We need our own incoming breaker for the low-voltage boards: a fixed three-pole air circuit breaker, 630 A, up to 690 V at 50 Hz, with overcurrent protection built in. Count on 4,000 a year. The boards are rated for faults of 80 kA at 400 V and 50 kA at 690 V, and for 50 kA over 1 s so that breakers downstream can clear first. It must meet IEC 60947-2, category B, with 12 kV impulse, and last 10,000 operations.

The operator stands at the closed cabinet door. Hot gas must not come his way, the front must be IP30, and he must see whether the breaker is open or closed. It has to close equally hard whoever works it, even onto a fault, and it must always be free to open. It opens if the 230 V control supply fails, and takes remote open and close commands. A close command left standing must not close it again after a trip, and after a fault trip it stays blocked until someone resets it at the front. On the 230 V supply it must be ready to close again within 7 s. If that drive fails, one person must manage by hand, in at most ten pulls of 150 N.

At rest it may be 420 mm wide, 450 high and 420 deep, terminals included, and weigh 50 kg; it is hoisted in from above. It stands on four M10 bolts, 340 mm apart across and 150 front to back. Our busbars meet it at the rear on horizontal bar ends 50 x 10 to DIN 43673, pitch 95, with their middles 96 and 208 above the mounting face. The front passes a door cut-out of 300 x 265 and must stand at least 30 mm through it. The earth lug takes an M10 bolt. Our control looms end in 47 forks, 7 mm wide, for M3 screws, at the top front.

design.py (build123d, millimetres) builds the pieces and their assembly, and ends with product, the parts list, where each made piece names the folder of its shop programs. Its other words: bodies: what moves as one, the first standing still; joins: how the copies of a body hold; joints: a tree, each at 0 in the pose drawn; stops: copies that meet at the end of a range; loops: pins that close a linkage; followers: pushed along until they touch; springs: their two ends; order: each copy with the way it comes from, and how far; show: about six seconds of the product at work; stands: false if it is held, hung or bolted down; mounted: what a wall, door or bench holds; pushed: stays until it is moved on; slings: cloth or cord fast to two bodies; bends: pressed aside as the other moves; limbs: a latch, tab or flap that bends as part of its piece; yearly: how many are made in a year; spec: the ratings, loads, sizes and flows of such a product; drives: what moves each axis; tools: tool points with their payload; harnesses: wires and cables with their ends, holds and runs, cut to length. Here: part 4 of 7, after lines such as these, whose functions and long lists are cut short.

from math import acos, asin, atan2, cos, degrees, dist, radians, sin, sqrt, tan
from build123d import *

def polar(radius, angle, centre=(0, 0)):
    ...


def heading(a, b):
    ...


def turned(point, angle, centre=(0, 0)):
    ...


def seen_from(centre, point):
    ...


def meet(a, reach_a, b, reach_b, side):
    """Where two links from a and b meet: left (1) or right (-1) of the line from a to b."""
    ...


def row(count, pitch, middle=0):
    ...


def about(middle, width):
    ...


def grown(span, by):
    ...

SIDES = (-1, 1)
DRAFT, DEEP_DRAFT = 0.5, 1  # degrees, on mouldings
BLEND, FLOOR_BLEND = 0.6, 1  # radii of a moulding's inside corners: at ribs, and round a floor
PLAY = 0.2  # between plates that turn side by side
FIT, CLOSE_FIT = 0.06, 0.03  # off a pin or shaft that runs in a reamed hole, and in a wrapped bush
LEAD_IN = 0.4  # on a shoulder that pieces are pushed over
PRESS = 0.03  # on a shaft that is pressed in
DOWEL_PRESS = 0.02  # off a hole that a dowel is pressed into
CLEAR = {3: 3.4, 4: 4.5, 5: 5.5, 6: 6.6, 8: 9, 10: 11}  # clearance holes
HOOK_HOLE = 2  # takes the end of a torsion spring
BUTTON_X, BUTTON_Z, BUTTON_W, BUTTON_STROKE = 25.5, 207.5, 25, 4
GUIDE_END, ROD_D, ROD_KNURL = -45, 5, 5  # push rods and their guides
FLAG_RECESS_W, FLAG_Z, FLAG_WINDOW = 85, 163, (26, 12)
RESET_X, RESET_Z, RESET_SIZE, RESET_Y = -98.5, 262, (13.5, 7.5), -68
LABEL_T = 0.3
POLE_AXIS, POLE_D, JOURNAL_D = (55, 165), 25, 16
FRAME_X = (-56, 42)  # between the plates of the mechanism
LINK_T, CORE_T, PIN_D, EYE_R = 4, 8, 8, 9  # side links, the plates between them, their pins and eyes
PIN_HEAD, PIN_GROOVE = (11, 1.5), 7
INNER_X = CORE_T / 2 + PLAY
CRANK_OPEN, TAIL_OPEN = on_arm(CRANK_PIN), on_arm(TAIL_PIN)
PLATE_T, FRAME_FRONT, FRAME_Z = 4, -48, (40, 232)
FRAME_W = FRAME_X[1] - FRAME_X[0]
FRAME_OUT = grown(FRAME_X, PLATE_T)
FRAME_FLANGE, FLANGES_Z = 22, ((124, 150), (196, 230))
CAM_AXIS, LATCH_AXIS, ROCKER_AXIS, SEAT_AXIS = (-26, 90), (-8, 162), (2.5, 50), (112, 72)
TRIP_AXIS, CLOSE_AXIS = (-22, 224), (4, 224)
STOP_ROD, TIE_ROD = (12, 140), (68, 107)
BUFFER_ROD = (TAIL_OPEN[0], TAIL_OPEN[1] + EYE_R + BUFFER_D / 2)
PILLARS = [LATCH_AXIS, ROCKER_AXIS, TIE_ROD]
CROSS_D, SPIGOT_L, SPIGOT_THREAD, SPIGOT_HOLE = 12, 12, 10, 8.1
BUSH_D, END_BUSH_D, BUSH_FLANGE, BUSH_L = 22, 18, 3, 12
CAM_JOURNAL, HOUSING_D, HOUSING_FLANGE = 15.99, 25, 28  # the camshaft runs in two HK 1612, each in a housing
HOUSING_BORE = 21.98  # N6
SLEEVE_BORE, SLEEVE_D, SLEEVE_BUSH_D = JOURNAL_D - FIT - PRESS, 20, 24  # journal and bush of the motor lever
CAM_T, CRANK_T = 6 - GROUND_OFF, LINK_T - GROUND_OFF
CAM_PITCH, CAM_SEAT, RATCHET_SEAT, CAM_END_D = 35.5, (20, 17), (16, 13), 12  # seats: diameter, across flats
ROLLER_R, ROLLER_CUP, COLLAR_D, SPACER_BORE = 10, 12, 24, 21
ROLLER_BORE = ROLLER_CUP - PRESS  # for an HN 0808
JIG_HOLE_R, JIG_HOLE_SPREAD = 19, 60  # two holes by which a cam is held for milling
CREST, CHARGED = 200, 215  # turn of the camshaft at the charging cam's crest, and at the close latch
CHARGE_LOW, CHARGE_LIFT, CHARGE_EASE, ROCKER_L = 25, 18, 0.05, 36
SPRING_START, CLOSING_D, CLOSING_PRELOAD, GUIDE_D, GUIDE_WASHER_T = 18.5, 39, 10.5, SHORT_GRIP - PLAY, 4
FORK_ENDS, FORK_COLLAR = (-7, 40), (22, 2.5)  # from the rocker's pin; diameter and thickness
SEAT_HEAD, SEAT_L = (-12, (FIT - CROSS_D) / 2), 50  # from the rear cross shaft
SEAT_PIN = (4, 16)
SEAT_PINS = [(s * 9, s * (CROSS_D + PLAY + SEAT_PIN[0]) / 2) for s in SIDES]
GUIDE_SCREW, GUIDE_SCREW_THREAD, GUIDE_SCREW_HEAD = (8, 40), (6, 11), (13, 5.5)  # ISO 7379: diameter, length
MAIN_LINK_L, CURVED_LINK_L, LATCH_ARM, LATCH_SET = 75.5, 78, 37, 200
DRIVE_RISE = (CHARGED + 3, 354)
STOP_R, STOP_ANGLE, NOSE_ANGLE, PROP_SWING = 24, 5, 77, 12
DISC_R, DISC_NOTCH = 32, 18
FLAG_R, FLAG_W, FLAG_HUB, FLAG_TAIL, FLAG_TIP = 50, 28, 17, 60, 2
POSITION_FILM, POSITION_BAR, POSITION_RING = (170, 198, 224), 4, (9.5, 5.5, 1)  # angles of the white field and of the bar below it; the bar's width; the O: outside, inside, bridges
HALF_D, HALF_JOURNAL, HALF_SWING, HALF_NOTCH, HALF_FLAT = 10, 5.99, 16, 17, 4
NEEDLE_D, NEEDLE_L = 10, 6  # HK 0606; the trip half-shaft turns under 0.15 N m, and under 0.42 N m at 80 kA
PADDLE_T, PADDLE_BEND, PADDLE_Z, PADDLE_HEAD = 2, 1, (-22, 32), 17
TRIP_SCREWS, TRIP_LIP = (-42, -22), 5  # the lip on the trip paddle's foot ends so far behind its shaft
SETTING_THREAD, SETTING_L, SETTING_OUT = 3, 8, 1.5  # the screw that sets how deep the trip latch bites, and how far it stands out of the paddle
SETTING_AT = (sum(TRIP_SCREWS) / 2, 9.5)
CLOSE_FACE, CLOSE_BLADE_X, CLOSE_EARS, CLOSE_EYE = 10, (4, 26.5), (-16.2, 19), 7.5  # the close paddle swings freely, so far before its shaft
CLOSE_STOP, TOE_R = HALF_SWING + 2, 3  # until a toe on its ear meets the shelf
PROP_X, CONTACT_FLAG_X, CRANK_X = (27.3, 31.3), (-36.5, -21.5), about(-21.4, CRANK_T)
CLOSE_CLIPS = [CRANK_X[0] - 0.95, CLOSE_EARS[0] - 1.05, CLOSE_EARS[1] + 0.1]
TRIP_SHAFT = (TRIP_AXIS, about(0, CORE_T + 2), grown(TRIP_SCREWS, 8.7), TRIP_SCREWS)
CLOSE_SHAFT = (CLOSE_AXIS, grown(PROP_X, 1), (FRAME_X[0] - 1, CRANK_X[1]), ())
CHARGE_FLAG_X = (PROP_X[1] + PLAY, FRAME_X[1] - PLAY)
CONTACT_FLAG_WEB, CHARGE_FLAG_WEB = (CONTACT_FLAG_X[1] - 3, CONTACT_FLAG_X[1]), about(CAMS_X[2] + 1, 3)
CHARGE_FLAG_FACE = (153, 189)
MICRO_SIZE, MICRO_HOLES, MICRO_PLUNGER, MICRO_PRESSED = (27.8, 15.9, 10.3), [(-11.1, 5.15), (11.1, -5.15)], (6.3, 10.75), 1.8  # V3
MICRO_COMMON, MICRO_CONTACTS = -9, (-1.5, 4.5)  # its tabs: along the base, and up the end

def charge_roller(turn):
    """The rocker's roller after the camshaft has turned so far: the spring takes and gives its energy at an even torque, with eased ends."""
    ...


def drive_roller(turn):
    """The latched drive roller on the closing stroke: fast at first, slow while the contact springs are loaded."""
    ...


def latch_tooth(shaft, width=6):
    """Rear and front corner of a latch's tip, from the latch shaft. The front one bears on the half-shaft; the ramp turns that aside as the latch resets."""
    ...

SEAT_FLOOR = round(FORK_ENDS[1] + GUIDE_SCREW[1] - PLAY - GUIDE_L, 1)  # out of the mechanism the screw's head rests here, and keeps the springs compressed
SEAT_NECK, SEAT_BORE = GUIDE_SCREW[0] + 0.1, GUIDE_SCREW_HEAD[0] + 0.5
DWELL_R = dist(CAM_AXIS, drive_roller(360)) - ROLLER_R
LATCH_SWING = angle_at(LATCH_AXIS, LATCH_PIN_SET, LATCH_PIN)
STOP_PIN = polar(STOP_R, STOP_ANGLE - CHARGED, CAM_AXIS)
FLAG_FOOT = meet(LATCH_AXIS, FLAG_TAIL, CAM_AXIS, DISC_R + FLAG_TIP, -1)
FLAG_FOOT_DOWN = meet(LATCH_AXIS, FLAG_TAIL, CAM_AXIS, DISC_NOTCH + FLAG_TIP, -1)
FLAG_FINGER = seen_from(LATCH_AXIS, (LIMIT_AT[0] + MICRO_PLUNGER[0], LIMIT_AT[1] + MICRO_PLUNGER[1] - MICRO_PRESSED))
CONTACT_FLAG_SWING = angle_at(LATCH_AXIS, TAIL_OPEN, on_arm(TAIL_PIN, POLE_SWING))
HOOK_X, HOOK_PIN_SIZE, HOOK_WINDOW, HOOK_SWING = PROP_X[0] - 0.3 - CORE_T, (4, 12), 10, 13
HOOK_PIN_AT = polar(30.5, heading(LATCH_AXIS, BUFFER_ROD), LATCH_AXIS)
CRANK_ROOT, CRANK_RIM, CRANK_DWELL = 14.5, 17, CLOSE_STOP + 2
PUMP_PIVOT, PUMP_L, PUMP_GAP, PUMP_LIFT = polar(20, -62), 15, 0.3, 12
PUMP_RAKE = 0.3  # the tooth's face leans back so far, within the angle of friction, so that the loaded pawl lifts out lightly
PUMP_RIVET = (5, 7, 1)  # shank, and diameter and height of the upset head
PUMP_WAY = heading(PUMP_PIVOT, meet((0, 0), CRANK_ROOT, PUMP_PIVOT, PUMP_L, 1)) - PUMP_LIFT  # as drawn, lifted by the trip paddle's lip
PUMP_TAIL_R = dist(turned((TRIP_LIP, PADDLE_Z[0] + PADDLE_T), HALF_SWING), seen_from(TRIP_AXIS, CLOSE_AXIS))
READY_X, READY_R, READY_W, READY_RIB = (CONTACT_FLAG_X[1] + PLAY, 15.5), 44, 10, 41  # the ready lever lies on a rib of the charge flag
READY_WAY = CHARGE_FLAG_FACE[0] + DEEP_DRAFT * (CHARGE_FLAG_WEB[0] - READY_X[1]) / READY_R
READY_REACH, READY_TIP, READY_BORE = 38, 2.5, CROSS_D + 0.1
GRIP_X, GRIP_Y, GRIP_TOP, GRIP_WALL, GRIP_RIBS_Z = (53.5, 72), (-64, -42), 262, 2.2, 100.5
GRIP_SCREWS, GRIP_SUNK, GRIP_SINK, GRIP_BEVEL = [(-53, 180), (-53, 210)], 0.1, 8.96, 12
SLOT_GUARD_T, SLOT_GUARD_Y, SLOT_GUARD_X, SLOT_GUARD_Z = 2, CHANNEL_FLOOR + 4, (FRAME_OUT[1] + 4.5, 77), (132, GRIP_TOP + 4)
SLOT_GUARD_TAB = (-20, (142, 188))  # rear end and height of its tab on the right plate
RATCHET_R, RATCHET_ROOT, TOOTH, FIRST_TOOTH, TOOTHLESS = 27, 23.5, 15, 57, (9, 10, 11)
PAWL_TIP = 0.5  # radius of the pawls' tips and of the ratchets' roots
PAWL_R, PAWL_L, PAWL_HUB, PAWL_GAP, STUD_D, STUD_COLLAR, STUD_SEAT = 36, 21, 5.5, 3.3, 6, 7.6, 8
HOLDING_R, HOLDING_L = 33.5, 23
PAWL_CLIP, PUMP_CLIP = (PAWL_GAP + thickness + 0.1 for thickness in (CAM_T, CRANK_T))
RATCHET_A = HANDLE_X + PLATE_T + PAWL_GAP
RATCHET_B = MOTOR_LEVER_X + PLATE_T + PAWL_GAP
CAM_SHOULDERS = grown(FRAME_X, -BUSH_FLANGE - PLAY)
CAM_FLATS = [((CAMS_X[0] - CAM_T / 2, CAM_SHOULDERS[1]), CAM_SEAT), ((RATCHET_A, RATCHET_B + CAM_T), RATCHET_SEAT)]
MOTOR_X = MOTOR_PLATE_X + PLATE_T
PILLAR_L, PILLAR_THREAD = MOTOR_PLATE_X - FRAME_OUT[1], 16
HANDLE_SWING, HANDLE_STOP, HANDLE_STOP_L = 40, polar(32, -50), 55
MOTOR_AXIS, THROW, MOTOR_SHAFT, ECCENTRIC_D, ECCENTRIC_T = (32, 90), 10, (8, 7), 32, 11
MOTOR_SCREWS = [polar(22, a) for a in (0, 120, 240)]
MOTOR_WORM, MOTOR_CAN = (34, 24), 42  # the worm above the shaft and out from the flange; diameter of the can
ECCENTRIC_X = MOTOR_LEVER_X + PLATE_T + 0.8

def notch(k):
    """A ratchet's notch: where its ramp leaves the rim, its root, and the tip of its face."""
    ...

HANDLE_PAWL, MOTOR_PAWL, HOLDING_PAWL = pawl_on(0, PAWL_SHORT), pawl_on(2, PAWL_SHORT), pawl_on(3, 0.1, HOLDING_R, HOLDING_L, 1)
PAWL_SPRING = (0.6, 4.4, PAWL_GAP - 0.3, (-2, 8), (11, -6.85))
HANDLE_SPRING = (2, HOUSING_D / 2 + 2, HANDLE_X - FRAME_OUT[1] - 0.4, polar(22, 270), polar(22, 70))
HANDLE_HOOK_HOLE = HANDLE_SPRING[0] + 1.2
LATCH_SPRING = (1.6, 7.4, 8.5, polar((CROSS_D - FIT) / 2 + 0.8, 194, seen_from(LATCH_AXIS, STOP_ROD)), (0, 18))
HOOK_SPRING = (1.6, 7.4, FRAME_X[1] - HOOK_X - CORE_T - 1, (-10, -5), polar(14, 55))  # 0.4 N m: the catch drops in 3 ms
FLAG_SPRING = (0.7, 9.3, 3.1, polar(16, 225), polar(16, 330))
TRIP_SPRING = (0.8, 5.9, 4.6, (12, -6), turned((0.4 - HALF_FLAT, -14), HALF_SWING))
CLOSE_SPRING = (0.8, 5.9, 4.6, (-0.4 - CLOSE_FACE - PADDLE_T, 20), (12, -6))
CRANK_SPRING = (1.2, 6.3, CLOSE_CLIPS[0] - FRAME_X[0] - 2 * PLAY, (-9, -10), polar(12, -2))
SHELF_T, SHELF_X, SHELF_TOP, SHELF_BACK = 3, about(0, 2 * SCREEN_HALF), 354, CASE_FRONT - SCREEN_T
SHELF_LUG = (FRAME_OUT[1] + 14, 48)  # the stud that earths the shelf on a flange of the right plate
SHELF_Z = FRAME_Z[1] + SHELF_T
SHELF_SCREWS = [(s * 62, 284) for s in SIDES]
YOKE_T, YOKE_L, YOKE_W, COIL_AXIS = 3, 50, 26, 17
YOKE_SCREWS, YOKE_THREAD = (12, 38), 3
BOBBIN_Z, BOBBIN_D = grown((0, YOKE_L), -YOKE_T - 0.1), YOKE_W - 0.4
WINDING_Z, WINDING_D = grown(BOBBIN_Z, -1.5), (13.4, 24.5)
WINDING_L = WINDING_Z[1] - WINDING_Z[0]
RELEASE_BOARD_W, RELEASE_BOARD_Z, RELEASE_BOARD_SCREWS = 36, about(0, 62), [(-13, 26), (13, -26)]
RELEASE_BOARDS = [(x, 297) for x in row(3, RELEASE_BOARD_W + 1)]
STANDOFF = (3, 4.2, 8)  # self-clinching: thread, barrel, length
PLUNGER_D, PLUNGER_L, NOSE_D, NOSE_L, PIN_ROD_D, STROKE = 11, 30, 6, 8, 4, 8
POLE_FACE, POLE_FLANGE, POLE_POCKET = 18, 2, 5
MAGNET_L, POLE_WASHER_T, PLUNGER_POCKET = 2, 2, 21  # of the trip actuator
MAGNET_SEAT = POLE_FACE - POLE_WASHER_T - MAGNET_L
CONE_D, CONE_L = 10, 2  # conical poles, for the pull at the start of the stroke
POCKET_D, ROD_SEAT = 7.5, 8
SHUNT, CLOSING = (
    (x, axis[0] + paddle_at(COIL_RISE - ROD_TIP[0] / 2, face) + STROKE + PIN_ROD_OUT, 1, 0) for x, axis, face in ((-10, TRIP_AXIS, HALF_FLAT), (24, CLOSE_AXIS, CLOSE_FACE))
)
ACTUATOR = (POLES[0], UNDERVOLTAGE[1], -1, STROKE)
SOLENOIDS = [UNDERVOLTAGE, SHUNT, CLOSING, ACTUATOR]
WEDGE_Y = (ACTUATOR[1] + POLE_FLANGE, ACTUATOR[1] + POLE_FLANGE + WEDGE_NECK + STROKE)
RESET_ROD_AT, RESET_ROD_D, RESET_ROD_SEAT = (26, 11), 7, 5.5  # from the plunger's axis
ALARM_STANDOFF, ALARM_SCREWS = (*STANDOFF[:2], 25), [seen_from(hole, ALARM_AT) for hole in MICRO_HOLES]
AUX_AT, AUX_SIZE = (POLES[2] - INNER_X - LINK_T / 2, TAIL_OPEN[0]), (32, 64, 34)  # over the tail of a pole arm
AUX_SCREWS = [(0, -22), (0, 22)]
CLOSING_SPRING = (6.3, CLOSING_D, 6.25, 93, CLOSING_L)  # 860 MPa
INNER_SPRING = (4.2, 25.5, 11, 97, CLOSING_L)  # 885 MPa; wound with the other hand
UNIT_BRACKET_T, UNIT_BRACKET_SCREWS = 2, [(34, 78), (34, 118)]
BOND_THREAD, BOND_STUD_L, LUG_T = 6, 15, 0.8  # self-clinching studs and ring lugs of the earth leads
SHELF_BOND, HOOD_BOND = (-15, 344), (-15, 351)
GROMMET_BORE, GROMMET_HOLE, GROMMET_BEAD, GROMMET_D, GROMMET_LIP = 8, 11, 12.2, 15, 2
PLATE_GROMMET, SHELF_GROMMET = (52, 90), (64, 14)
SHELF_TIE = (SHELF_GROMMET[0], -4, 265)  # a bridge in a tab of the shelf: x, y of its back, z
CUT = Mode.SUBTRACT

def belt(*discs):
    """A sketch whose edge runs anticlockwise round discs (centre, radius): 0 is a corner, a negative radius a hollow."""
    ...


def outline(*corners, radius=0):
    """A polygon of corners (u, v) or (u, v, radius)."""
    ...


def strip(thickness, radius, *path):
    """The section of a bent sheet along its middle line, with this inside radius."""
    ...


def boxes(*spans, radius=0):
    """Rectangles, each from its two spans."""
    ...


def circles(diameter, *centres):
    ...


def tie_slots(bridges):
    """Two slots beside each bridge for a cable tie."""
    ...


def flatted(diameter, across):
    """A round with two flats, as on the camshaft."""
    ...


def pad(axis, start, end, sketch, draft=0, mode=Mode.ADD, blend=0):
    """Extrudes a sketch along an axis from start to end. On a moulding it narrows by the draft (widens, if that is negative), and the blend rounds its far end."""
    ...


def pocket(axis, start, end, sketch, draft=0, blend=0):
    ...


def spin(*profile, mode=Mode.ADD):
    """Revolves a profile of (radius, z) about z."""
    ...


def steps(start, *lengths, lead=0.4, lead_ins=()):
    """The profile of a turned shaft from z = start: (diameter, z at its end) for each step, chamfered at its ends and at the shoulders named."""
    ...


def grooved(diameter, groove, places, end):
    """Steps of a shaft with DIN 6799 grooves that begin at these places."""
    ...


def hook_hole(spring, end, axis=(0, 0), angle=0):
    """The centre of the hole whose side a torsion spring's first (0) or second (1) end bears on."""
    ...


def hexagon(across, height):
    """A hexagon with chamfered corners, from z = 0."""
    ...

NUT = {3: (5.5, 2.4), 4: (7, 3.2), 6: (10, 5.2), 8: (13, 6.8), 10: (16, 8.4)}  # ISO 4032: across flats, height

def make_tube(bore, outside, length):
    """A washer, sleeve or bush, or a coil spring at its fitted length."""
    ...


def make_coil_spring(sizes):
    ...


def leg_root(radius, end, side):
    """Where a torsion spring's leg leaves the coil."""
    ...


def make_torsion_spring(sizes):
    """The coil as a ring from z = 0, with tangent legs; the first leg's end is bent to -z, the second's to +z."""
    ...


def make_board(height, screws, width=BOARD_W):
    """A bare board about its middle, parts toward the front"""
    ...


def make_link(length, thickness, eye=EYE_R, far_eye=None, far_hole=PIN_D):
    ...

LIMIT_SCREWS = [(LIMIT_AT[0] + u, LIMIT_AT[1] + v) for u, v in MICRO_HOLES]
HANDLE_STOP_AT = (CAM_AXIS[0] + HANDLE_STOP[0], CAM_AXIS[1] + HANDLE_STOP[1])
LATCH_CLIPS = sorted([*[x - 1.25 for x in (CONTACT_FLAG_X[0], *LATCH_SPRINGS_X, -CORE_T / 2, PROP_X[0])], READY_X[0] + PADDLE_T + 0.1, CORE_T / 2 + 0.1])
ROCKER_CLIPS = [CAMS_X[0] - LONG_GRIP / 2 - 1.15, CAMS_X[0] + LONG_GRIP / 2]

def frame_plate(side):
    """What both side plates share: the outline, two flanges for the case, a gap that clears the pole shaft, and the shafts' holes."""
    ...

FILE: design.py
def make_left_plate():
    faces = FRAME_X[0], FRAME_OUT[0]
    with BuildPart() as plate:
        frame_plate(-1)
        pocket("x", *faces, circles(5, *UNIT_BRACKET_SCREWS))
        pocket("x", *faces, circles(HOOK_HOLE, hook_hole(TRIP_SPRING, 0, TRIP_AXIS), hook_hole(CRANK_SPRING, 0, CLOSE_AXIS)))
    return plate.part


def make_right_plate():
    faces, lug, t, top = (FRAME_X[1], FRAME_OUT[1]), about(SHELF_LUG[1], 16), PLATE_T, FRAME_Z[1]
    with BuildPart() as plate:
        frame_plate(1)
        pocket("x", *faces, boxes((grown(lug, t), (top - 3 * t, top))))  # bend reliefs
        pad("y", *lug, strip(t, t, (sum(faces) / 2, top - 3 * t), (sum(faces) / 2, top - t / 2), (faces[1] + FRAME_FLANGE, top - t / 2)))
        pocket("z", top - t, top, circles(BOND_THREAD, SHELF_LUG))
        pocket("x", *faces, circles(HOOK_HOLE, hook_hole(HOOK_SPRING, 1, BUFFER_ROD)))
        pocket("x", *faces, circles(3, *LIMIT_SCREWS))
        pocket("x", *faces, circles(GROMMET_HOLE, PLATE_GROMMET))
        pocket("x", *faces, circles(PIN_D - DOWEL_PRESS, HANDLE_STOP_AT))
        pocket("x", *faces, circles(13, CRANK_OPEN))  # way in for the main links' pin
        pocket("x", *faces, circles(HOOK_HOLE, hook_hole(CLOSE_SPRING, 1, CLOSE_AXIS), hook_hole(FLAG_SPRING, 1, LATCH_AXIS)))
        pocket("x", *faces, circles(HANDLE_HOOK_HOLE, hook_hole(HANDLE_SPRING, 0, CAM_AXIS)))
    return plate.part


def make_slot_guard():
    """An angle welded to the right plate; it closes the cover's slot behind the handle's grip."""
    t, (end, height) = SLOT_GUARD_T, SLOT_GUARD_TAB
    x, y = FRAME_OUT[1] + t / 2, SLOT_GUARD_Y + t / 2
    with BuildPart() as guard:
        pad("z", *height, strip(t, t, (x, end), (x, y), (SLOT_GUARD_X[1], y)))
        pad("y", SLOT_GUARD_Y, SLOT_GUARD_Y + t, boxes((SLOT_GUARD_X, SLOT_GUARD_Z)))
    return guard.part


def make_cross_shaft(clips=()):
    """Spaces the plates, with an M8 spigot through each; z = 0 at the left plate."""
    with BuildPart() as shaft:
        spin(*steps(-SPIGOT_L, (8, 0), *grooved(CROSS_D - FIT, 9, [x - FRAME_X[0] for x in clips], FRAME_W), (8, FRAME_W + SPIGOT_L), lead=0.7, lead_ins=(0, FRAME_W)))
    return shaft.part


def make_spacer_shaft():
    return make_cross_shaft()


def make_latch_shaft():
    return make_cross_shaft(LATCH_CLIPS)


def make_rocker_shaft():
    return make_cross_shaft(ROCKER_CLIPS)


# ---------------------------------------------------------------- Camshaft and closing spring
def make_camshaft():
    """z is the product's x. Two flats key the cams, two more the ratchets."""
    (left, right), ((cams, _), (ratchets, _)) = CAM_SHOULDERS, CAM_FLATS
    journal = JOURNAL_D - FIT
    lengths = [(CAM_JOURNAL, left), (COLLAR_D, cams[0]), (CAM_SEAT[0] - FIT, right), (CAM_JOURNAL, right + BUSH_L), (journal, ratchets[1]), (CAM_END_D - FIT, MOTOR_X + 1)]
    with BuildPart() as shaft:
        spin(*steps(left - BUSH_L, *lengths, lead_ins=(right, ratchets[1])))
        for span, (diameter, across) in CAM_FLATS:
            pocket("z", *span, boxes(*[((s * (across - FIT) / 2, s * diameter), about(0, diameter)) for s in SIDES]))
    return shaft.part


def make_bearing_housing():
    """Backs a needle bearing's thin cup over its length; the flange stands on z = 0 and locates the camshaft. It slides into its plate and is bonded, so that its bore keeps its size."""
    with BuildPart() as housing:
        spin(*steps(BUSH_FLANGE - BUSH_L, (HOUSING_D - FIT, 0), (HOUSING_FLANGE, BUSH_FLANGE)))
        Hole(HOUSING_BORE / 2)
    return housing.part


def make_lever_sleeve():
    """Pressed over the camshaft's flats between the ratchets: the motor lever's journal."""
    with BuildPart() as sleeve:
        spin(*steps(0, (SLEEVE_D - FIT, RATCHET_B - RATCHET_A - CAM_T)))
        Hole(SLEEVE_BORE / 2)
    return sleeve.part


def cam_flank(roller, turns):
    """Points of the flank that a roller touches as the camshaft turns."""

    def centre(turn):
        return turned(seen_from(CAM_AXIS, roller(turn % 360)), -turn)

    return [polar(ROLLER_R, heading(centre(turn), centre(turn + 0.01)) - 90, centre(turn)) for turn in turns]

def cam_holes(lobe):
    """The keyed bore, and the jig holes astride the middle of the lobe."""
    return flatted(*CAM_SEAT) + circles(CLEAR[6], *[polar(JIG_HOLE_R, angle) for angle in row(2, JIG_HOLE_SPREAD, lobe)])


def make_charging_cam():
    with BuildPart() as cam:
        with BuildSketch():
            with BuildLine():
                Spline(*cam_flank(charge_roller, range(360, 0, -5)), periodic=True)
            make_face()
            add(cam_holes(heading((0, 0), *cam_flank(charge_roller, [CREST]))), mode=CUT)
        extrude(amount=CAM_T)
    return cam.part


def make_drive_cam():
    """A rise that closes the breaker, a dwell that holds it closed, and a recess in which the linkage resets."""
    rise = cam_flank(drive_roller, range(DRIVE_RISE[1], DRIVE_RISE[0] - 1, -4))
    edge = heading(CAM_AXIS, drive_roller(360)) - CHARGED - 4  # the dwell ends just past the closed roller
    dwell_start = heading((0, 0), rise[0])
    floor = [polar(dist(CAM_AXIS, drive_roller(0)) - ROLLER_R - 0.4, edge + angle) for angle in (-40, -17, 6)]
    with BuildPart() as cam:
        with BuildSketch():
            with BuildLine():
                Spline(*rise)
                Line(rise[-1], floor[0])
                ThreePointArc(*floor)
                Line(floor[-1], polar(DWELL_R, edge))
                ThreePointArc(polar(DWELL_R, edge), polar(DWELL_R, dwell_start - 90), rise[0])
            make_face()
            fillet(vertices().sort_by_distance(floor[-1])[0], 3.5)
            add(cam_holes(edge + 120), mode=CUT)
        extrude(amount=CAM_T)
    return cam.part


def make_stop_disc():
    """Carries the stop roller; the spring flag drops into its notch at full charge."""
    cliff = heading(CAM_AXIS, FLAG_FOOT) - CHARGED + 7
    floor = heading(CAM_AXIS, FLAG_FOOT_DOWN) - CHARGED - 4
    ramp = [polar(DISC_NOTCH + (DISC_R - DISC_NOTCH) * k / 5, floor - 15 * k) for k in range(5, -1, -1)]
    with BuildPart() as disc:
        with BuildSketch():
            with BuildLine():
                Spline(*ramp)
                ThreePointArc(ramp[-1], polar(DISC_NOTCH, (floor + cliff) / 2), polar(DISC_NOTCH, cliff))
                Line(polar(DISC_NOTCH, cliff), polar(DISC_R, cliff))
                ThreePointArc(polar(DISC_R, cliff), polar(DISC_R, cliff + 90), ramp[0])
            make_face()
            fillet(vertices().sort_by_distance(polar(DISC_NOTCH, cliff))[0], 2.7)
            add(cam_holes(cliff + 80), mode=CUT)
            add(circles(PIN_D, seen_from(CAM_AXIS, STOP_PIN)), mode=CUT)
        extrude(amount=CAM_T)
    return disc.part


def make_cam_spacer():
    return make_tube(SPACER_BORE, COLLAR_D, CAM_PITCH - CAM_T)


def make_roller():
    with BuildPart() as roller:
        spin(*steps(0, (2 * ROLLER_R, CORE_T)))
        Hole(ROLLER_BORE / 2)
    return roller.part


def make_rocker_plate():
    return make_link(ROCKER_L, LINK_T, far_eye=10, far_hole=CROSS_D)


def make_spring_fork():
    """Hangs on the rocker's pin, astride its roller, and carries the front ends of the closing springs."""
    (front, rear), (collar, thickness), shoulder = FORK_ENDS, FORK_COLLAR, SPRING_START - GUIDE_WASHER_T
    with BuildPart() as fork:
        spin(*steps(front, (GUIDE_D, shoulder - thickness), (collar, shoulder), (GUIDE_D, rear), lead=1))
        pocket("z", front, ROLLER_R + 1, boxes((about(0, 2 * INNER_X), about(0, collar))))
        pocket("x", *about(0, collar), circles(PIN_D))
        pocket("z", rear, rear - GUIDE_SCREW_THREAD[1] - 2, circles(GUIDE_SCREW_THREAD[0]))
    return fork.part


def make_spring_seat():
    """Slides on the fork's shoulder screw, and rocks on the rear cross shaft, which its two pins straddle."""
    with BuildPart() as seat:
        spin(*steps(-SEAT_L, (GUIDE_D, SEAT_HEAD[0]), (CLOSING_D, SEAT_HEAD[1]), lead=1))
        Hole(SEAT_NECK / 2)
        pocket("z", SEAT_HEAD[1], SEAT_FLOOR, circles(SEAT_BORE))
        pocket("z", *SEAT_HEAD, circles(SEAT_PIN[0] - DOWEL_PRESS, *SEAT_PINS))
    return seat.part


def make_guide_screw():
    (size, reach), (head, height), length = GUIDE_SCREW_THREAD, GUIDE_SCREW_HEAD, GUIDE_SCREW[1]
    with BuildPart() as screw:
        spin(*steps(-reach, (size, 0), GUIDE_SCREW, (head, length + height)))
        with BuildSketch(Plane.XY.offset(length + height)):
            RegularPolygon(2, 6, major_radius=False)
        extrude(amount=-0.6 * height, mode=CUT)
    return screw.part


def make_guide_washer():
    return make_tube(GUIDE_D + PLAY, CLOSING_D, GUIDE_WASHER_T)


def make_closing_spring():
    return make_coil_spring(CLOSING_SPRING)


def make_inner_closing_spring():
    return make_coil_spring(INNER_SPRING)


# ---------------------------------------------------------------- Linkage and latches
def make_main_link():
    return make_link(MAIN_LINK_L, LINK_T)


def make_curved_link():
    """From the drive roller to the trip latch, bowed to pass the camshaft."""
    with BuildPart() as link:
        pad("z", 0, LINK_T, belt(((0, 0), 8), ((26, 16), 29), ((CURVED_LINK_L, 0), 8), ((22, 32), -30)))
        pocket("z", 0, LINK_T, circles(PIN_D, (0, 0), (CURVED_LINK_L, 0)))
    return link.part


def latch_heel(overtravel):
    """The centre of the heel, 5 in radius, that a latch comes back onto the stop rod with."""
    return turned(seen_from(LATCH_AXIS, meet(LATCH_AXIS, 23, STOP_ROD, (CROSS_D - FIT) / 2 + 5, 1)), overtravel)


def make_trip_latch():
    """Drawn latched: the curved links pull on its arm, and its tooth bears on the trip half-shaft."""
    rear, front = latch_tooth(TRIP_AXIS)
    pin, hook = polar(LATCH_ARM, LATCH_SET), hook_hole(LATCH_SPRING, 1, angle=-LATCH_SWING)
    with BuildPart() as latch:
        pad("z", 0, CORE_T, belt((latch_heel(0.5), 5), (hook, 6.5), ((16, 50), -21), (rear, 0), (front, 0), ((-22, 12), -10), (pin, EYE_R), ((0, -34), -20)))
        with Locations((0, 0, CORE_T)):
            CounterSinkHole(CROSS_D / 2, CROSS_D / 2 + LEAD_IN, counter_sink_angle=90)
        pocket("z", 0, CORE_T, circles(PIN_D, pin))
        pocket("z", 0, CORE_T, circles(HOOK_HOLE, hook))
    return latch.part


def make_close_latch():
    """The stop roller pushes its slanted nose aside as soon as the close half-shaft frees its tooth."""
    # Close prop, latch plate and reset lever are one piece
    rear, front = (turned(corner, -0.3) for corner in latch_tooth(CLOSE_AXIS))  # overtravel, in which the half-shaft springs back
    touch = seen_from(LATCH_AXIS, polar(ROLLER_R, NOSE_ANGLE, polar(STOP_R, STOP_ANGLE, CAM_AXIS)))
    nose = [(polar(2, NOSE_ANGLE + 90, touch), 0), (polar(8, NOSE_ANGLE - 90, touch), 0)]
    thickness, pin = PROP_X[1] - PROP_X[0], seen_from(LATCH_AXIS, HOOK_PIN_AT)
    with BuildPart() as prop:
        pad("z", 0, thickness, belt(*nose, ((15, -24), -8.6), (latch_heel(0), 5), ((24, 6), -8), (pin, 5.5), ((26, 36), -7), (rear, 0), (front, 0), ((4, 52), -10), ((0, 0), 12)))
        Hole(CROSS_D / 2)
        pocket("z", 0, thickness, circles(HOOK_HOLE, hook_hole(LATCH_SPRING, 1)) + circles(HOOK_PIN_SIZE[0] - DOWEL_PRESS, pin))
        pocket("z", 0, thickness, circles(CLEAR[5], (13, -7)))  # jig hole
    return prop.part


def notch_facing(axis):
    return heading(axis, LATCH_AXIS) - HALF_NOTCH


def make_half_shaft(axis, cut, flat, screws, clips=()):
    """Drawn at rest, z the product's x: cut to a D where the latch passes, with a flat for the paddle or crank."""
    (left, right), (start, end) = grown(FRAME_X, -PLAY), grown(FRAME_X, NEEDLE_L + 0.5)
    with BuildPart() as shaft:
        spin(*steps(start, (HALF_JOURNAL, left), *grooved(HALF_D, PIN_GROOVE, clips, right), (HALF_JOURNAL, end), lead_ins=(left, right)))
        pocket("z", *cut, outline(*[turned(c, notch_facing(axis)) for c in ((0, -HALF_D), (HALF_D, -HALF_D), (HALF_D, HALF_D), (0, HALF_D))]))
        pocket("z", *flat, boxes(((-HALF_D, -HALF_FLAT), about(0, HALF_D))))
        for x in screws:
            pocket("x", *about(0, HALF_D), circles(3, (0, x)))
    return shaft.part


def make_trip_shaft():
    return make_half_shaft(*TRIP_SHAFT)


def make_close_shaft():
    return make_half_shaft(*CLOSE_SHAFT, CLOSE_CLIPS)


def make_trip_paddle():
    """About its shaft. The open button pushes below it, both releases, the trip actuator and the reset button on the bar above; the lip lifts the anti-pumping pawl."""
    (left, right), (low, top), t = grown(TRIP_SCREWS, 8.5), PADDLE_Z, PADDLE_T
    bar, y = (RESET_X - 8, SHUNT[0] + 6), -HALF_FLAT - t / 2
    head = [(left, 0, 0), (right, 0, 0), (right, PADDLE_HEAD), (bar[1], PADDLE_HEAD), (bar[1], top), (bar[0], top), (bar[0], PADDLE_HEAD), (left, PADDLE_HEAD - 4)]
    with BuildPart() as paddle:
        pad("x", left, right, strip(t, PADDLE_BEND, (y, 0), (y, low + t / 2), (TRIP_LIP, low + t / 2)))
        pad("y", *about(y, t), outline(*head, radius=1))
        pocket("y", *about(y, t), circles(CLEAR[3], *[(x, 0) for x in TRIP_SCREWS]))
        pocket("y", *about(y, t), circles(SETTING_THREAD, SETTING_AT))
    return paddle.part


def make_close_paddle():
    """Hangs on its shaft by two ears; the left one carries the pawl. The close button pushes on its foot, the closing solenoid on its head."""
    (neck, foot), (low, top), t, eye = CLOSE_BLADE_X, PADDLE_Z, PADDLE_T, CLOSE_EYE
    y, root, head = -CLOSE_FACE - t / 2, PADDLE_BEND + 1 - CLOSE_FACE, FRAME_X[1] - CLOSE_SPRING[2] - 0.6
    (left, right), (start, end) = grown(CLOSE_EARS, -t / 2), grown(CLOSE_EARS, -t - PADDLE_BEND - 1)
    bridge = 3  # its upper edge, under a screw of the shunt release
    toe = turned((16, FRAME_Z[1] - CLOSE_AXIS[1] - TOE_R), -CLOSE_STOP)
    web = [(start, low, 0), (foot, low), (foot, -eye - t), (end, -eye - t), (end, PADDLE_HEAD), (head, PADDLE_HEAD), (head, top), (neck, top), (neck, bridge, 4), (start, bridge, 0)]
    with BuildPart() as paddle:
        pad("y", *about(y, t), outline(*web, radius=1))
        pad("z", low, bridge, strip(t, PADDLE_BEND, (start, y), (left, y), (left, root)))
        pad("x", *about(left, t), belt(((root, bridge), 0), ((root, low), 0), (PUMP_PIVOT, 6), ((0, 0), eye)))
        pad("z", -eye, eye, strip(t, PADDLE_BEND, (end, y), (right, y), (right, root)))
        pad("x", *about(right, t), belt(((root, eye), 0), ((root, -eye), 0), ((0, 0), eye), (toe, TOE_R), ((0, 0), eye)))
        pocket("x", *CLOSE_EARS, circles(HALF_D + PLAY) + circles(PUMP_RIVET[0] + 0.1, PUMP_PIVOT))
        pocket("x", *about(left, t), circles(HOOK_HOLE, hook_hole(PAWL_SPRING, 0, PUMP_PIVOT, PUMP_WAY)))
    return paddle.part


def make_close_crank():
    """Keyed on the close half-shaft's flat: a tooth for the pawl, a rim behind it, and a toe that rests under the shelf."""
    root, tip = (meet((0, 0), radius, PUMP_PIVOT, PUMP_L + PUMP_GAP + rake, 1) for radius, rake in ((CRANK_ROOT, 0), (CRANK_RIM, PUMP_RAKE)))
    with BuildPart() as crank:
        with BuildSketch():
            with BuildLine():
                rim = CenterArc((0, 0), CRANK_RIM, heading((0, 0), tip), CRANK_DWELL)
                Polyline(rim @ 1, leg_root(CLOSE_EYE, turned(tip, CRANK_DWELL), -1), leg_root(CLOSE_EYE, turned(root, -6), 1), turned(root, -6), root, tip)
            make_face()
            add(belt(((0, 0), CLOSE_EYE), ((-10, FRAME_Z[1] - CLOSE_AXIS[1] - TOE_R), TOE_R)))
            add(circles(HALF_D + FIT) - boxes(((-HALF_D, -HALF_FLAT - FIT / 2), about(0, HALF_D))), mode=CUT)
            add(circles(HOOK_HOLE, hook_hole(CRANK_SPRING, 1)), mode=CUT)
        extrude(amount=CRANK_T)
    return crank.part


def make_anti_pumping_pawl():
    """About its pivot. When it is lifted, its tail curves about the half-shaft, so that it stays lifted wherever the paddle stands."""
    shaft = turned(seen_from(PUMP_PIVOT, (0, 0)), -PUMP_WAY)
    start, width = heading(shaft, (0, 0)), 5
    with BuildPart() as pawl:
        with BuildSketch():
            add(belt(((0, 0), PAWL_HUB), ((PAWL_SPRING[4][0], -4.05), 2.5), ((PUMP_L, 0), 0), ((10, 3.5), -4.5)))
            with BuildLine(mode=Mode.PRIVATE) as tail:
                CenterArc(shaft, PUMP_TAIL_R - width / 2, start, -94)
            SlotArc(tail.wire(), width)
            Circle(STUD_D / 2, mode=CUT)
        extrude(amount=CRANK_T)
    return pawl.part


def make_pawl_rivet(upset=True):
    """A shoulder rivet, upset behind the close paddle's ear under z = 0; the collar carries the pawl's spring."""
    shank, head, height = PUMP_RIVET
    end = [-PADDLE_T - height, (head, -PADDLE_T)] if upset else [-PADDLE_T - height * (head / shank) ** 2]
    with BuildPart() as rivet:
        spin(*steps(*end, (shank, 0), (STUD_COLLAR, PAWL_GAP - 0.1), *grooved(STUD_D - FIT, 5, [PUMP_CLIP], PUMP_CLIP + 2), lead=0.3))
    return rivet.part


def flag_face(first, last, outer=FLAG_R, inner=FLAG_R - 2.2):
    """A band of the flags' drum between two angles; with an inner radius of 0, the whole sector."""
    with BuildSketch() as sketch:
        with BuildLine():
            rim = CenterArc((0, 0), outer, first, last - first)
            Polyline(rim @ 1, (0, 0), rim @ 0)
        make_face()
        if inner:
            Circle(inner, mode=CUT)
    return sketch.sketch


def flag_drum(x, web, first, last):
    """The band that shows in a window, tapered to both sides of the mould's parting at the web."""
    for end in about(x, FLAG_W):
        pad("z", web[0], end, flag_face(first, last), DEEP_DRAFT)


def flag_hub(web, span):
    for end in span:
        pad("z", web[0], end, circles(FLAG_HUB), DEEP_DRAFT)
        pocket("z", web[0], end, circles(CROSS_D + 0.1), -DRAFT)


def make_contact_flag():
    """z is the product's x. The pole shaft's flag pin runs in its fork; with the poles closed, its finger holds the anti-pumping pawl lifted."""
    web, (u, v), tip = CONTACT_FLAG_WEB, seen_from(LATCH_AXIS, TAIL_OPEN), 4
    finger = polar(dist(LATCH_AXIS, CLOSE_AXIS) - PUMP_TAIL_R - tip, heading(LATCH_AXIS, CLOSE_AXIS) - CONTACT_FLAG_SWING)
    with BuildPart() as flag:
        flag_drum(-BUTTON_X, web, 169, 225)
        pad("z", *web, flag_face(185, 210, FLAG_R - 1, 0))
        pad("z", *web, belt(((0, 0), 7), (finger, tip)))
        pad("z", *web, outline((3, -6), (u - 10, v - 8), (u + 4, v - 8), (u + 4, v + 8), (u - 14, v + 8), (-3, 6), radius=1))
        pocket("z", *web, belt(((u - 7, v), PIN_D / 2 + 0.1), ((u + 7, v), PIN_D / 2 + 0.1)))
        flag_hub(web, CONTACT_FLAG_X)
    return flag.part


def make_position_label():
    """White film on the contact flag's red drum; z is the product's x. Open, the window shows its O, a stencil; closed, its bar, an I."""
    (first, field_end, last), (outside, inside, bridge) = POSITION_FILM, POSITION_RING
    middle = (FLAG_Z - LATCH_AXIS[1], -BUTTON_X)
    with BuildPart() as label:
        for end in about(-BUTTON_X, FLAG_W - 1):
            pad("z", CONTACT_FLAG_WEB[0], end, flag_face(first, last, FLAG_R + LABEL_T, FLAG_R - 1.5), DEEP_DRAFT)
        add(make_contact_flag(), mode=CUT)
        for s in SIDES:
            pocket("z", s * POSITION_BAR / 2 - BUTTON_X, s * FLAG_W - BUTTON_X, flag_face(field_end, last + 5, FLAG_R + 2, FLAG_R - 2))
        pocket("x", -FLAG_R - 1, 2 - FLAG_R, circles(outside, middle) - circles(inside, middle) - boxes((about(middle[0], outside + 1), about(middle[1], bridge))))
    return label.part


def make_charge_flag():
    """z is the product's x. Its foot rides on the stop disc; its rear arm holds the limit switch pressed until full charge."""
    web, foot, (u, v) = CHARGE_FLAG_WEB, seen_from(LATCH_AXIS, FLAG_FOOT), FLAG_FINGER
    arm = [(0, -4), (u - 15.5, -13), (u - 12, v), (u + 2, v), (u + 2, v + 3.5), (u - 6, v + 6), (u - 10, -7), (0, 4)]
    with BuildPart() as flag:
        flag_drum(BUTTON_X, web, *CHARGE_FLAG_FACE)
        pad("z", web[0], BUTTON_X - FLAG_W / 2, flag_face(CHARGE_FLAG_FACE[0], CHARGE_FLAG_FACE[0] + 3, FLAG_R - 1, READY_RIB), DEEP_DRAFT)
        pad("z", *web, flag_face(162, 188, FLAG_R - 1, 0))
        pad("z", *web, belt(((0, 0), 7), (polar(44, heading((0, 0), foot) - 9), 3.5), (foot, FLAG_TIP), (polar(44, heading((0, 0), foot) + 7), -8)))
        pad("z", *web, outline(*arm, radius=1))
        flag_hub(web, CHARGE_FLAG_X)
        pocket("z", *web, circles(HOOK_HOLE, hook_hole(FLAG_SPRING, 0)))
    return flag.part


def make_ready_lever():
    """A bail on the latch shaft, astride the trip latch; z is the product's x. Until the charge flag drops, its finger holds the anti-pumping pawl lifted."""
    t, root, eye = PADDLE_T, READY_R - 5, ((0, 0), 10)
    left, right = grown(READY_X, -t / 2)
    finger = turned(seen_from(LATCH_AXIS, meet(LATCH_AXIS, READY_REACH, CLOSE_AXIS, PUMP_TAIL_R + READY_TIP, 1)), -READY_WAY)
    arm = [((root, -READY_W), 0), ((root, 0), 0), eye]
    with BuildPart() as lever:
        pad("y", -READY_W, 0, strip(t, PADDLE_BEND, (root, left), (READY_R, left), (READY_R, right), (root, right)))
        pad("z", *about(left, t), belt(*arm, (finger, READY_TIP), ((23, -17), -7)))
        pad("z", *about(right, t), belt(*arm))
        pocket("z", *READY_X, circles(READY_BORE))
    return lever.part


def make_latch_spring():
    return make_torsion_spring(LATCH_SPRING)


def make_flag_spring():
    return make_torsion_spring(FLAG_SPRING)


def make_trip_shaft_spring():
    return make_torsion_spring(TRIP_SPRING)


def make_close_shaft_spring():
    return make_torsion_spring(CRANK_SPRING)


def make_close_paddle_spring():
    return make_torsion_spring(CLOSE_SPRING)


def make_limit_switch():
    """A V3 changeover microswitch, lying on its side."""
    length, height, thickness = MICRO_SIZE
    with BuildPart() as body:
        pad("z", 0, thickness, boxes((about(0, length), about(0, height)), radius=1))
        pocket("z", 0, thickness, circles(3.1, *MICRO_HOLES))
        pocket("y", height / 2, height / 2 - 7, circles(3.4, (MICRO_PLUNGER[0], thickness / 2)))
        tabs = [(about(MICRO_COMMON, 0.5), (-height / 2 - 8, 0)), *[((10, length / 2 + 8), about(v, 0.5)) for v in MICRO_CONTACTS]]
        pad("z", *about(thickness / 2, 4.8), boxes(*tabs))
    return body.part


def make_limit_plunger():
    with BuildPart() as plunger:
        pad("y", MICRO_PLUNGER[1], MICRO_PLUNGER[1] - 6, circles(3.2, (MICRO_PLUNGER[0], MICRO_SIZE[2] / 2)))
        fillet(plunger.edges().group_by(Axis.Y)[-1], 1)
    return plunger.part


# ---------------------------------------------------------------- Charging drive
def make_ratchet_wheel():
    """Three notches are left out: at full charge the driving pawls ride idle there."""
    with BuildPart() as wheel:
        with BuildSketch():
            Circle(RATCHET_R)
            for k in range(360 // TOOTH):
                if k not in TOOTHLESS:
                    rim, root, tip = notch(k)
                    add(outline((*root, PAWL_TIP), polar(0.5, heading(root, rim), rim), polar(2, heading(root, tip), tip)), mode=CUT)
            add(flatted(*RATCHET_SEAT), mode=CUT)
        extrude(amount=CAM_T)
    return wheel.part


def make_pawl():
    with BuildPart() as pawl:
        pad("z", 0, CAM_T, belt(((0, 0), PAWL_HUB), ((PAWL_L - 5, -4.5), 2.5), ((PAWL_L, 0), PAWL_TIP), ((PAWL_L - 7, 1.3), -4)))
        Hole(STUD_D / 2)
    return pawl.part


def make_holding_pawl():
    """A hook that reaches over the teeth."""
    pivot, way = HOLDING_PAWL
    wheel, face = turned(seen_from(pivot, CAM_AXIS), -way), HOLDING_L - PAWL_TIP
    with BuildPart() as pawl:
        pad("z", 0, CAM_T, belt(((0, 0), PAWL_HUB), ((wheel[0] - 3, wheel[1] + 7.7), -20), ((face - 0.5, 2.8), -0.5), ((HOLDING_L, 0), PAWL_TIP),
                                ((HOLDING_L + 1, 6.5), 3.2), ((10, 21.5), -15)))
        Hole(STUD_D / 2)
    return pawl.part


def make_pawl_stud():
    """Pressed through its lever, under z = 0, up to the head; the collar carries the pawl's spring."""
    head, height = PIN_HEAD
    with BuildPart() as stud:
        spin(*steps(-PLATE_T - height, (head, -PLATE_T), (STUD_SEAT + PRESS, 0), (STUD_COLLAR, PAWL_GAP - 0.1), *grooved(STUD_D - FIT, 5, [PAWL_CLIP], PAWL_CLIP + 2), lead=0.3))
    return stud.part


def make_pawl_spring():
    return make_torsion_spring(PAWL_SPRING)


def make_anti_pumping_spring():
    with BuildPart() as spring:
        add(make_pawl_spring())
        mirror(about=Plane.XY, mode=Mode.REPLACE)
    return spring.part


def make_handle_spring():
    return make_torsion_spring(HANDLE_SPRING)


def pawl_hook(pawl, turned_over=False):
    """Where a pawl's spring is hooked, in a plate that is drawn about the camshaft."""
    return hook_hole(PAWL_SPRING, 0, seen_from(CAM_AXIS, pawl[0]), pawl[1] - 2 * heading((0, 0), PAWL_SPRING[3]) * turned_over)


def pawl_holes(pawl, turned_over=False):
    pocket("z", 0, PLATE_T, circles(STUD_SEAT, seen_from(CAM_AXIS, pawl[0])))
    pocket("z", 0, PLATE_T, circles(HOOK_HOLE, pawl_hook(pawl, turned_over)))


def make_handle_lever():
    """Swings on the camshaft; the stop pin in its curved slot ends the stroke both ways."""
    pivot = seen_from(CAM_AXIS, HANDLE_PAWL[0])
    screws = [seen_from(CAM_AXIS, screw) for screw in GRIP_SCREWS]
    blade, top = screws[0][0], GRIP_TOP - CAM_AXIS[1] - 14
    slot = [turned(HANDLE_STOP, -HANDLE_SWING * share) for share in (1, 0.5, 0)]
    with BuildPart() as lever:
        with BuildSketch():
            add(belt(*[(spot, 8.5) for spot in slot], (pivot, 8.5), ((blade + 23, 42), -12), ((blade, top), 7), ((blade + 13, 8), 20)))
            Circle(BUSH_D / 2, mode=CUT)
            add(circles(4, *screws), mode=CUT)
            add(circles(HANDLE_HOOK_HOLE, hook_hole(HANDLE_SPRING, 1)), mode=CUT)
            with BuildLine(mode=Mode.PRIVATE) as path:
                ThreePointArc(*slot)
            SlotArc(path.wire(), PIN_D + 0.1, mode=CUT)
        extrude(amount=PLATE_T)
        pawl_holes(HANDLE_PAWL)
    return lever.part


def make_motor_lever():
    """Swings on the camshaft; the eccentric's pin in its slot rocks it by one tooth a turn."""
    reach = dist(CAM_AXIS, MOTOR_AXIS)
    with BuildPart() as lever:
        with BuildSketch():
            add(belt(((0, 0), 17), ((reach + THROW, 0), 9), (seen_from(CAM_AXIS, MOTOR_PAWL[0]), 8.5)))
            Circle(SLEEVE_BUSH_D / 2, mode=CUT)
            with Locations((reach, 0)):
                SlotCenterToCenter(2 * THROW + 2, STUD_D + PLAY, mode=CUT)
        extrude(amount=PLATE_T)
        pawl_holes(MOTOR_PAWL)
    return lever.part


def make_eccentric():
    with BuildPart() as eccentric:
        spin(*steps(0, (ECCENTRIC_D, ECCENTRIC_T)))
        Hole(MOTOR_SHAFT[0] / 2)
        pocket("z", 0, ECCENTRIC_T, circles(STUD_D - DOWEL_PRESS, (THROW, 0)))
        pocket("y", 0, -ECCENTRIC_D / 2, circles(4, (0, ECCENTRIC_T / 2)))  # set screw on the shaft's flat
    return eccentric.part


def make_motor_plate():
    """Stands on three pillars; carries the gear motor, the holding pawl, and the ends of the camshaft and the handle's stop."""
    top, low, rear = (seen_from(CAM_AXIS, pillar) for pillar in PILLARS)
    motor = seen_from(CAM_AXIS, MOTOR_AXIS)
    edge = belt((low, 9), (motor, 31), (rear, 9), ((60, 58), -24), (top, 10), (seen_from(CAM_AXIS, HOLDING_PAWL[0]), 7.5), (pawl_hook(HOLDING_PAWL, True), 5), ((0, 0), 18))
    with BuildPart() as plate:
        pad("z", 0, PLATE_T, edge)
        Hole(END_BUSH_D / 2)
        pocket("z", 0, PLATE_T, circles(CLEAR[8], top, low, rear) + circles(SPIGOT_HOLE, HANDLE_STOP))
        with Locations(motor):
            Hole(8)
            with Locations(*MOTOR_SCREWS):
                Hole(CLEAR[5] / 2)
        pawl_holes(HOLDING_PAWL, True)
    return plate.part


def make_motor_pillar():
    """A long M8 nut on a cross shaft's spigot."""
    with BuildPart() as pillar:
        hexagon(NUT[8][0], PILLAR_L)
        pocket("z", 0, PILLAR_THREAD, circles(8))
        pocket("z", PILLAR_L, PILLAR_L - PILLAR_THREAD, circles(8))
    return pillar.part


def make_gear_motor():
    """A worm gear motor on its flange at z = 0; the motor's can points to the front."""
    with BuildPart() as motor:
        spin(*steps(-3, (15.9, 0), (54, 4), (60, 42), lead=1))
        pad("x", 20, -26, circles(26, MOTOR_WORM))
        pad("x", -26, -86, circles(MOTOR_CAN, MOTOR_WORM))
        pad("x", -86, -90, circles(16, MOTOR_WORM))
        pocket("z", -3, 30, circles(MOTOR_SHAFT[0] + 0.1))
        pocket("z", 0, 10, circles(5, *MOTOR_SCREWS))
    return motor.part


def make_motor_shaft():
    diameter, across = MOTOR_SHAFT
    end = ECCENTRIC_X - MOTOR_X
    with BuildPart() as shaft:
        spin(*steps(end, (diameter - 0.02, 30)))
        pocket("z", end, end + ECCENTRIC_T, boxes((about(0, diameter), (-diameter, diameter / 2 - across))))
    return shaft.part


# ---------------------------------------------------------------- Releases
def yoke_screws(solenoid):
    x, y, way, _ = solenoid
    return [(x, y + way * z) for z in YOKE_SCREWS]


YOKE_FIXINGS = [spot for solenoid in SOLENOIDS for spot in yoke_screws(solenoid)]
BOARD_FIXINGS = [(x + u, z + v) for x, z in RELEASE_BOARDS for u, v in RELEASE_BOARD_SCREWS]
AUX_FIXINGS = [(AUX_AT[0] + x, AUX_AT[1] + y) for x, y in AUX_SCREWS]

def make_release_shelf():
    """Lies on the mechanism's plates and is screwed to the case; its front edges are the paddles' rests."""
    t, (tie_x, tie_y, tie_z) = SHELF_T, SHELF_TIE
    y, z = SHELF_BACK - t / 2, SHELF_Z - t / 2
    (left, right), rest, beyond = grown(CLOSE_BLADE_X, 1), CLOSE_AXIS[0] - CLOSE_FACE, SHELF_X[1] + 5
    spring_gap = [(FRAME_X[1], rest + 6), (FRAME_X[1], rest + 12), (right, rest + 12)]
    gap = [(left, FRAME_FRONT), (beyond, FRAME_FRONT), (beyond, rest + 6), *spring_gap, (right, rest), (left, rest)]
    with BuildPart() as shelf:
        pad("x", *SHELF_X, strip(t, t, (TRIP_AXIS[0] - HALF_FLAT + SETTING_OUT, z), (y, z), (y, SHELF_TOP)))
        pocket("z", *about(z, t), outline(*gap, radius=1))
        pocket("z", *about(z, t), circles(CLEAR[YOKE_THREAD], *YOKE_FIXINGS) + circles(CLEAR[4], *AUX_FIXINGS))
        pocket("z", *about(z, t), circles(13, AUX_AT) + circles(CLEAR[6], SHELF_LUG) + circles(STANDOFF[1], *ALARM_SCREWS))
        pocket("z", *about(z, t), boxes((about(ACTUATOR[0], 2 * INNER_X + 0.6), (WEDGE_Y[0] - 1.5, WEDGE_Y[1] + 6)), radius=0.5))  # guides the cocking wedges
        pocket("y", *about(y, t), circles(CLEAR[6], *SHELF_SCREWS) + circles(STANDOFF[1], *BOARD_FIXINGS) + circles(BOND_THREAD, SHELF_BOND))
        # Way of the motor's loom
        pad("x", *about(tie_x, 20), strip(t, t, (tie_y - t / 2, tie_z + 8), (tie_y - t / 2, z), (rest + 7, z)))
        pocket("y", tie_y - t, tie_y, tie_slots([(tie_x, tie_z)]))
        pocket("z", *about(z, t), circles(GROMMET_HOLE, SHELF_GROMMET))
    return shelf.part


def make_release_board():
    return make_board(RELEASE_BOARD_Z, RELEASE_BOARD_SCREWS, RELEASE_BOARD_W)


def yoke_section(top):
    t, back = YOKE_T, YOKE_T / 2 - COIL_AXIS
    return strip(t, t / 2, (top, t / 2), (back, t / 2), (back, YOKE_L - t / 2), (top, YOKE_L - t / 2))


def make_yoke():
    """A U about the coil's axis, z; its back lies on the shelf."""
    t = YOKE_T
    with BuildPart() as yoke:
        pad("x", *about(0, YOKE_W), yoke_section(YOKE_W / 2))
        pocket("z", 0, t, circles(PLUNGER_D))
        pocket("z", YOKE_L - t, YOKE_L, circles(PLUNGER_D + 0.3))
        pocket("y", -COIL_AXIS, t - COIL_AXIS, circles(YOKE_THREAD, *[(0, z) for z in YOKE_SCREWS]))
    return yoke.part


def make_actuator_yoke():
    """Wider than the releases', with two ears that guide the reset button's rod."""
    x, rise = RESET_ROD_AT
    with BuildPart() as yoke:
        add(make_yoke())
        pad("x", YOKE_W / 2, x + 8, yoke_section(rise + 8))
        pocket("z", 0, YOKE_T, circles(RESET_ROD_D + PLAY, RESET_ROD_AT))
        pocket("z", YOKE_L - YOKE_T, YOKE_L, circles(ROD_D + PLAY, RESET_ROD_AT))
    return yoke.part


def make_bobbin():
    """Its flanges thin toward the rim, and its bore widens toward both ends."""
    bore, tube, rim = PLUNGER_D / 2 + 0.15, WINDING_D[0] / 2, BOBBIN_D / 2
    half = [(bore + 0.2, BOBBIN_Z[0]), (tube, BOBBIN_Z[0]), (rim, BOBBIN_Z[0] + 0.2), (rim, WINDING_Z[0] - 0.2), (tube, WINDING_Z[0], BLEND)]
    with BuildPart() as bobbin:
        spin(*half, *[(r, YOKE_L - z, *blend) for r, z, *blend in half[::-1]], (bore, YOKE_L / 2))
    return bobbin.part


def make_release_coil():
    with BuildPart() as coil:
        spin(*[(d / 2, z, BLEND) for d, ends in zip(WINDING_D, ((WINDING_L, 0), (0, WINDING_L))) for z in ends])
    return coil.part


def make_actuator_coil():
    return make_release_coil()


def make_core(face):
    """The fixed core, knurled under its flange and pressed into the yoke's leg."""
    with BuildPart() as core:
        spin(*steps(-POLE_FLANGE, (PLUNGER_D + 3, 0), (PLUNGER_D + 2 * PRESS, face), lead=0.3))
        Hole((PIN_ROD_D + PLAY) / 2)
    return core.part


def make_fixed_core():
    """With a conical pole, and a pocket for the plunger's spring."""
    with BuildPart() as core:
        add(make_core(POLE_FACE))
        pocket("z", POLE_FACE, POLE_POCKET, circles(POCKET_D))
        spin((0, POLE_FACE - CONE_L), (POCKET_D / 2, POLE_FACE - CONE_L), (CONE_D / 2, POLE_FACE), (0, POLE_FACE), mode=CUT)
    return core.part


def make_actuator_core():
    return make_core(MAGNET_SEAT)


def make_holding_magnet():
    return make_tube(PIN_ROD_D + PLAY, PLUNGER_D, MAGNET_L)


def make_pole_washer():
    """Gathers the magnet's flux, and takes the plunger's blow."""
    return make_tube(PIN_ROD_D + PLAY, PLUNGER_D, POLE_WASHER_T)


def plunger_body():
    spin(*steps(0, (PLUNGER_D, PLUNGER_L), (NOSE_D, PLUNGER_L + NOSE_L), lead=0.2))


def make_plunger():
    with BuildPart() as plunger:
        plunger_body()
        spin((0, -CONE_L), ((POCKET_D - PLAY) / 2, -CONE_L), ((CONE_D - PLAY) / 2, 0), (0, 0))
        pocket("z", -CONE_L, ROD_SEAT + 1, circles(PIN_ROD_D - PRESS))
    return plunger.part
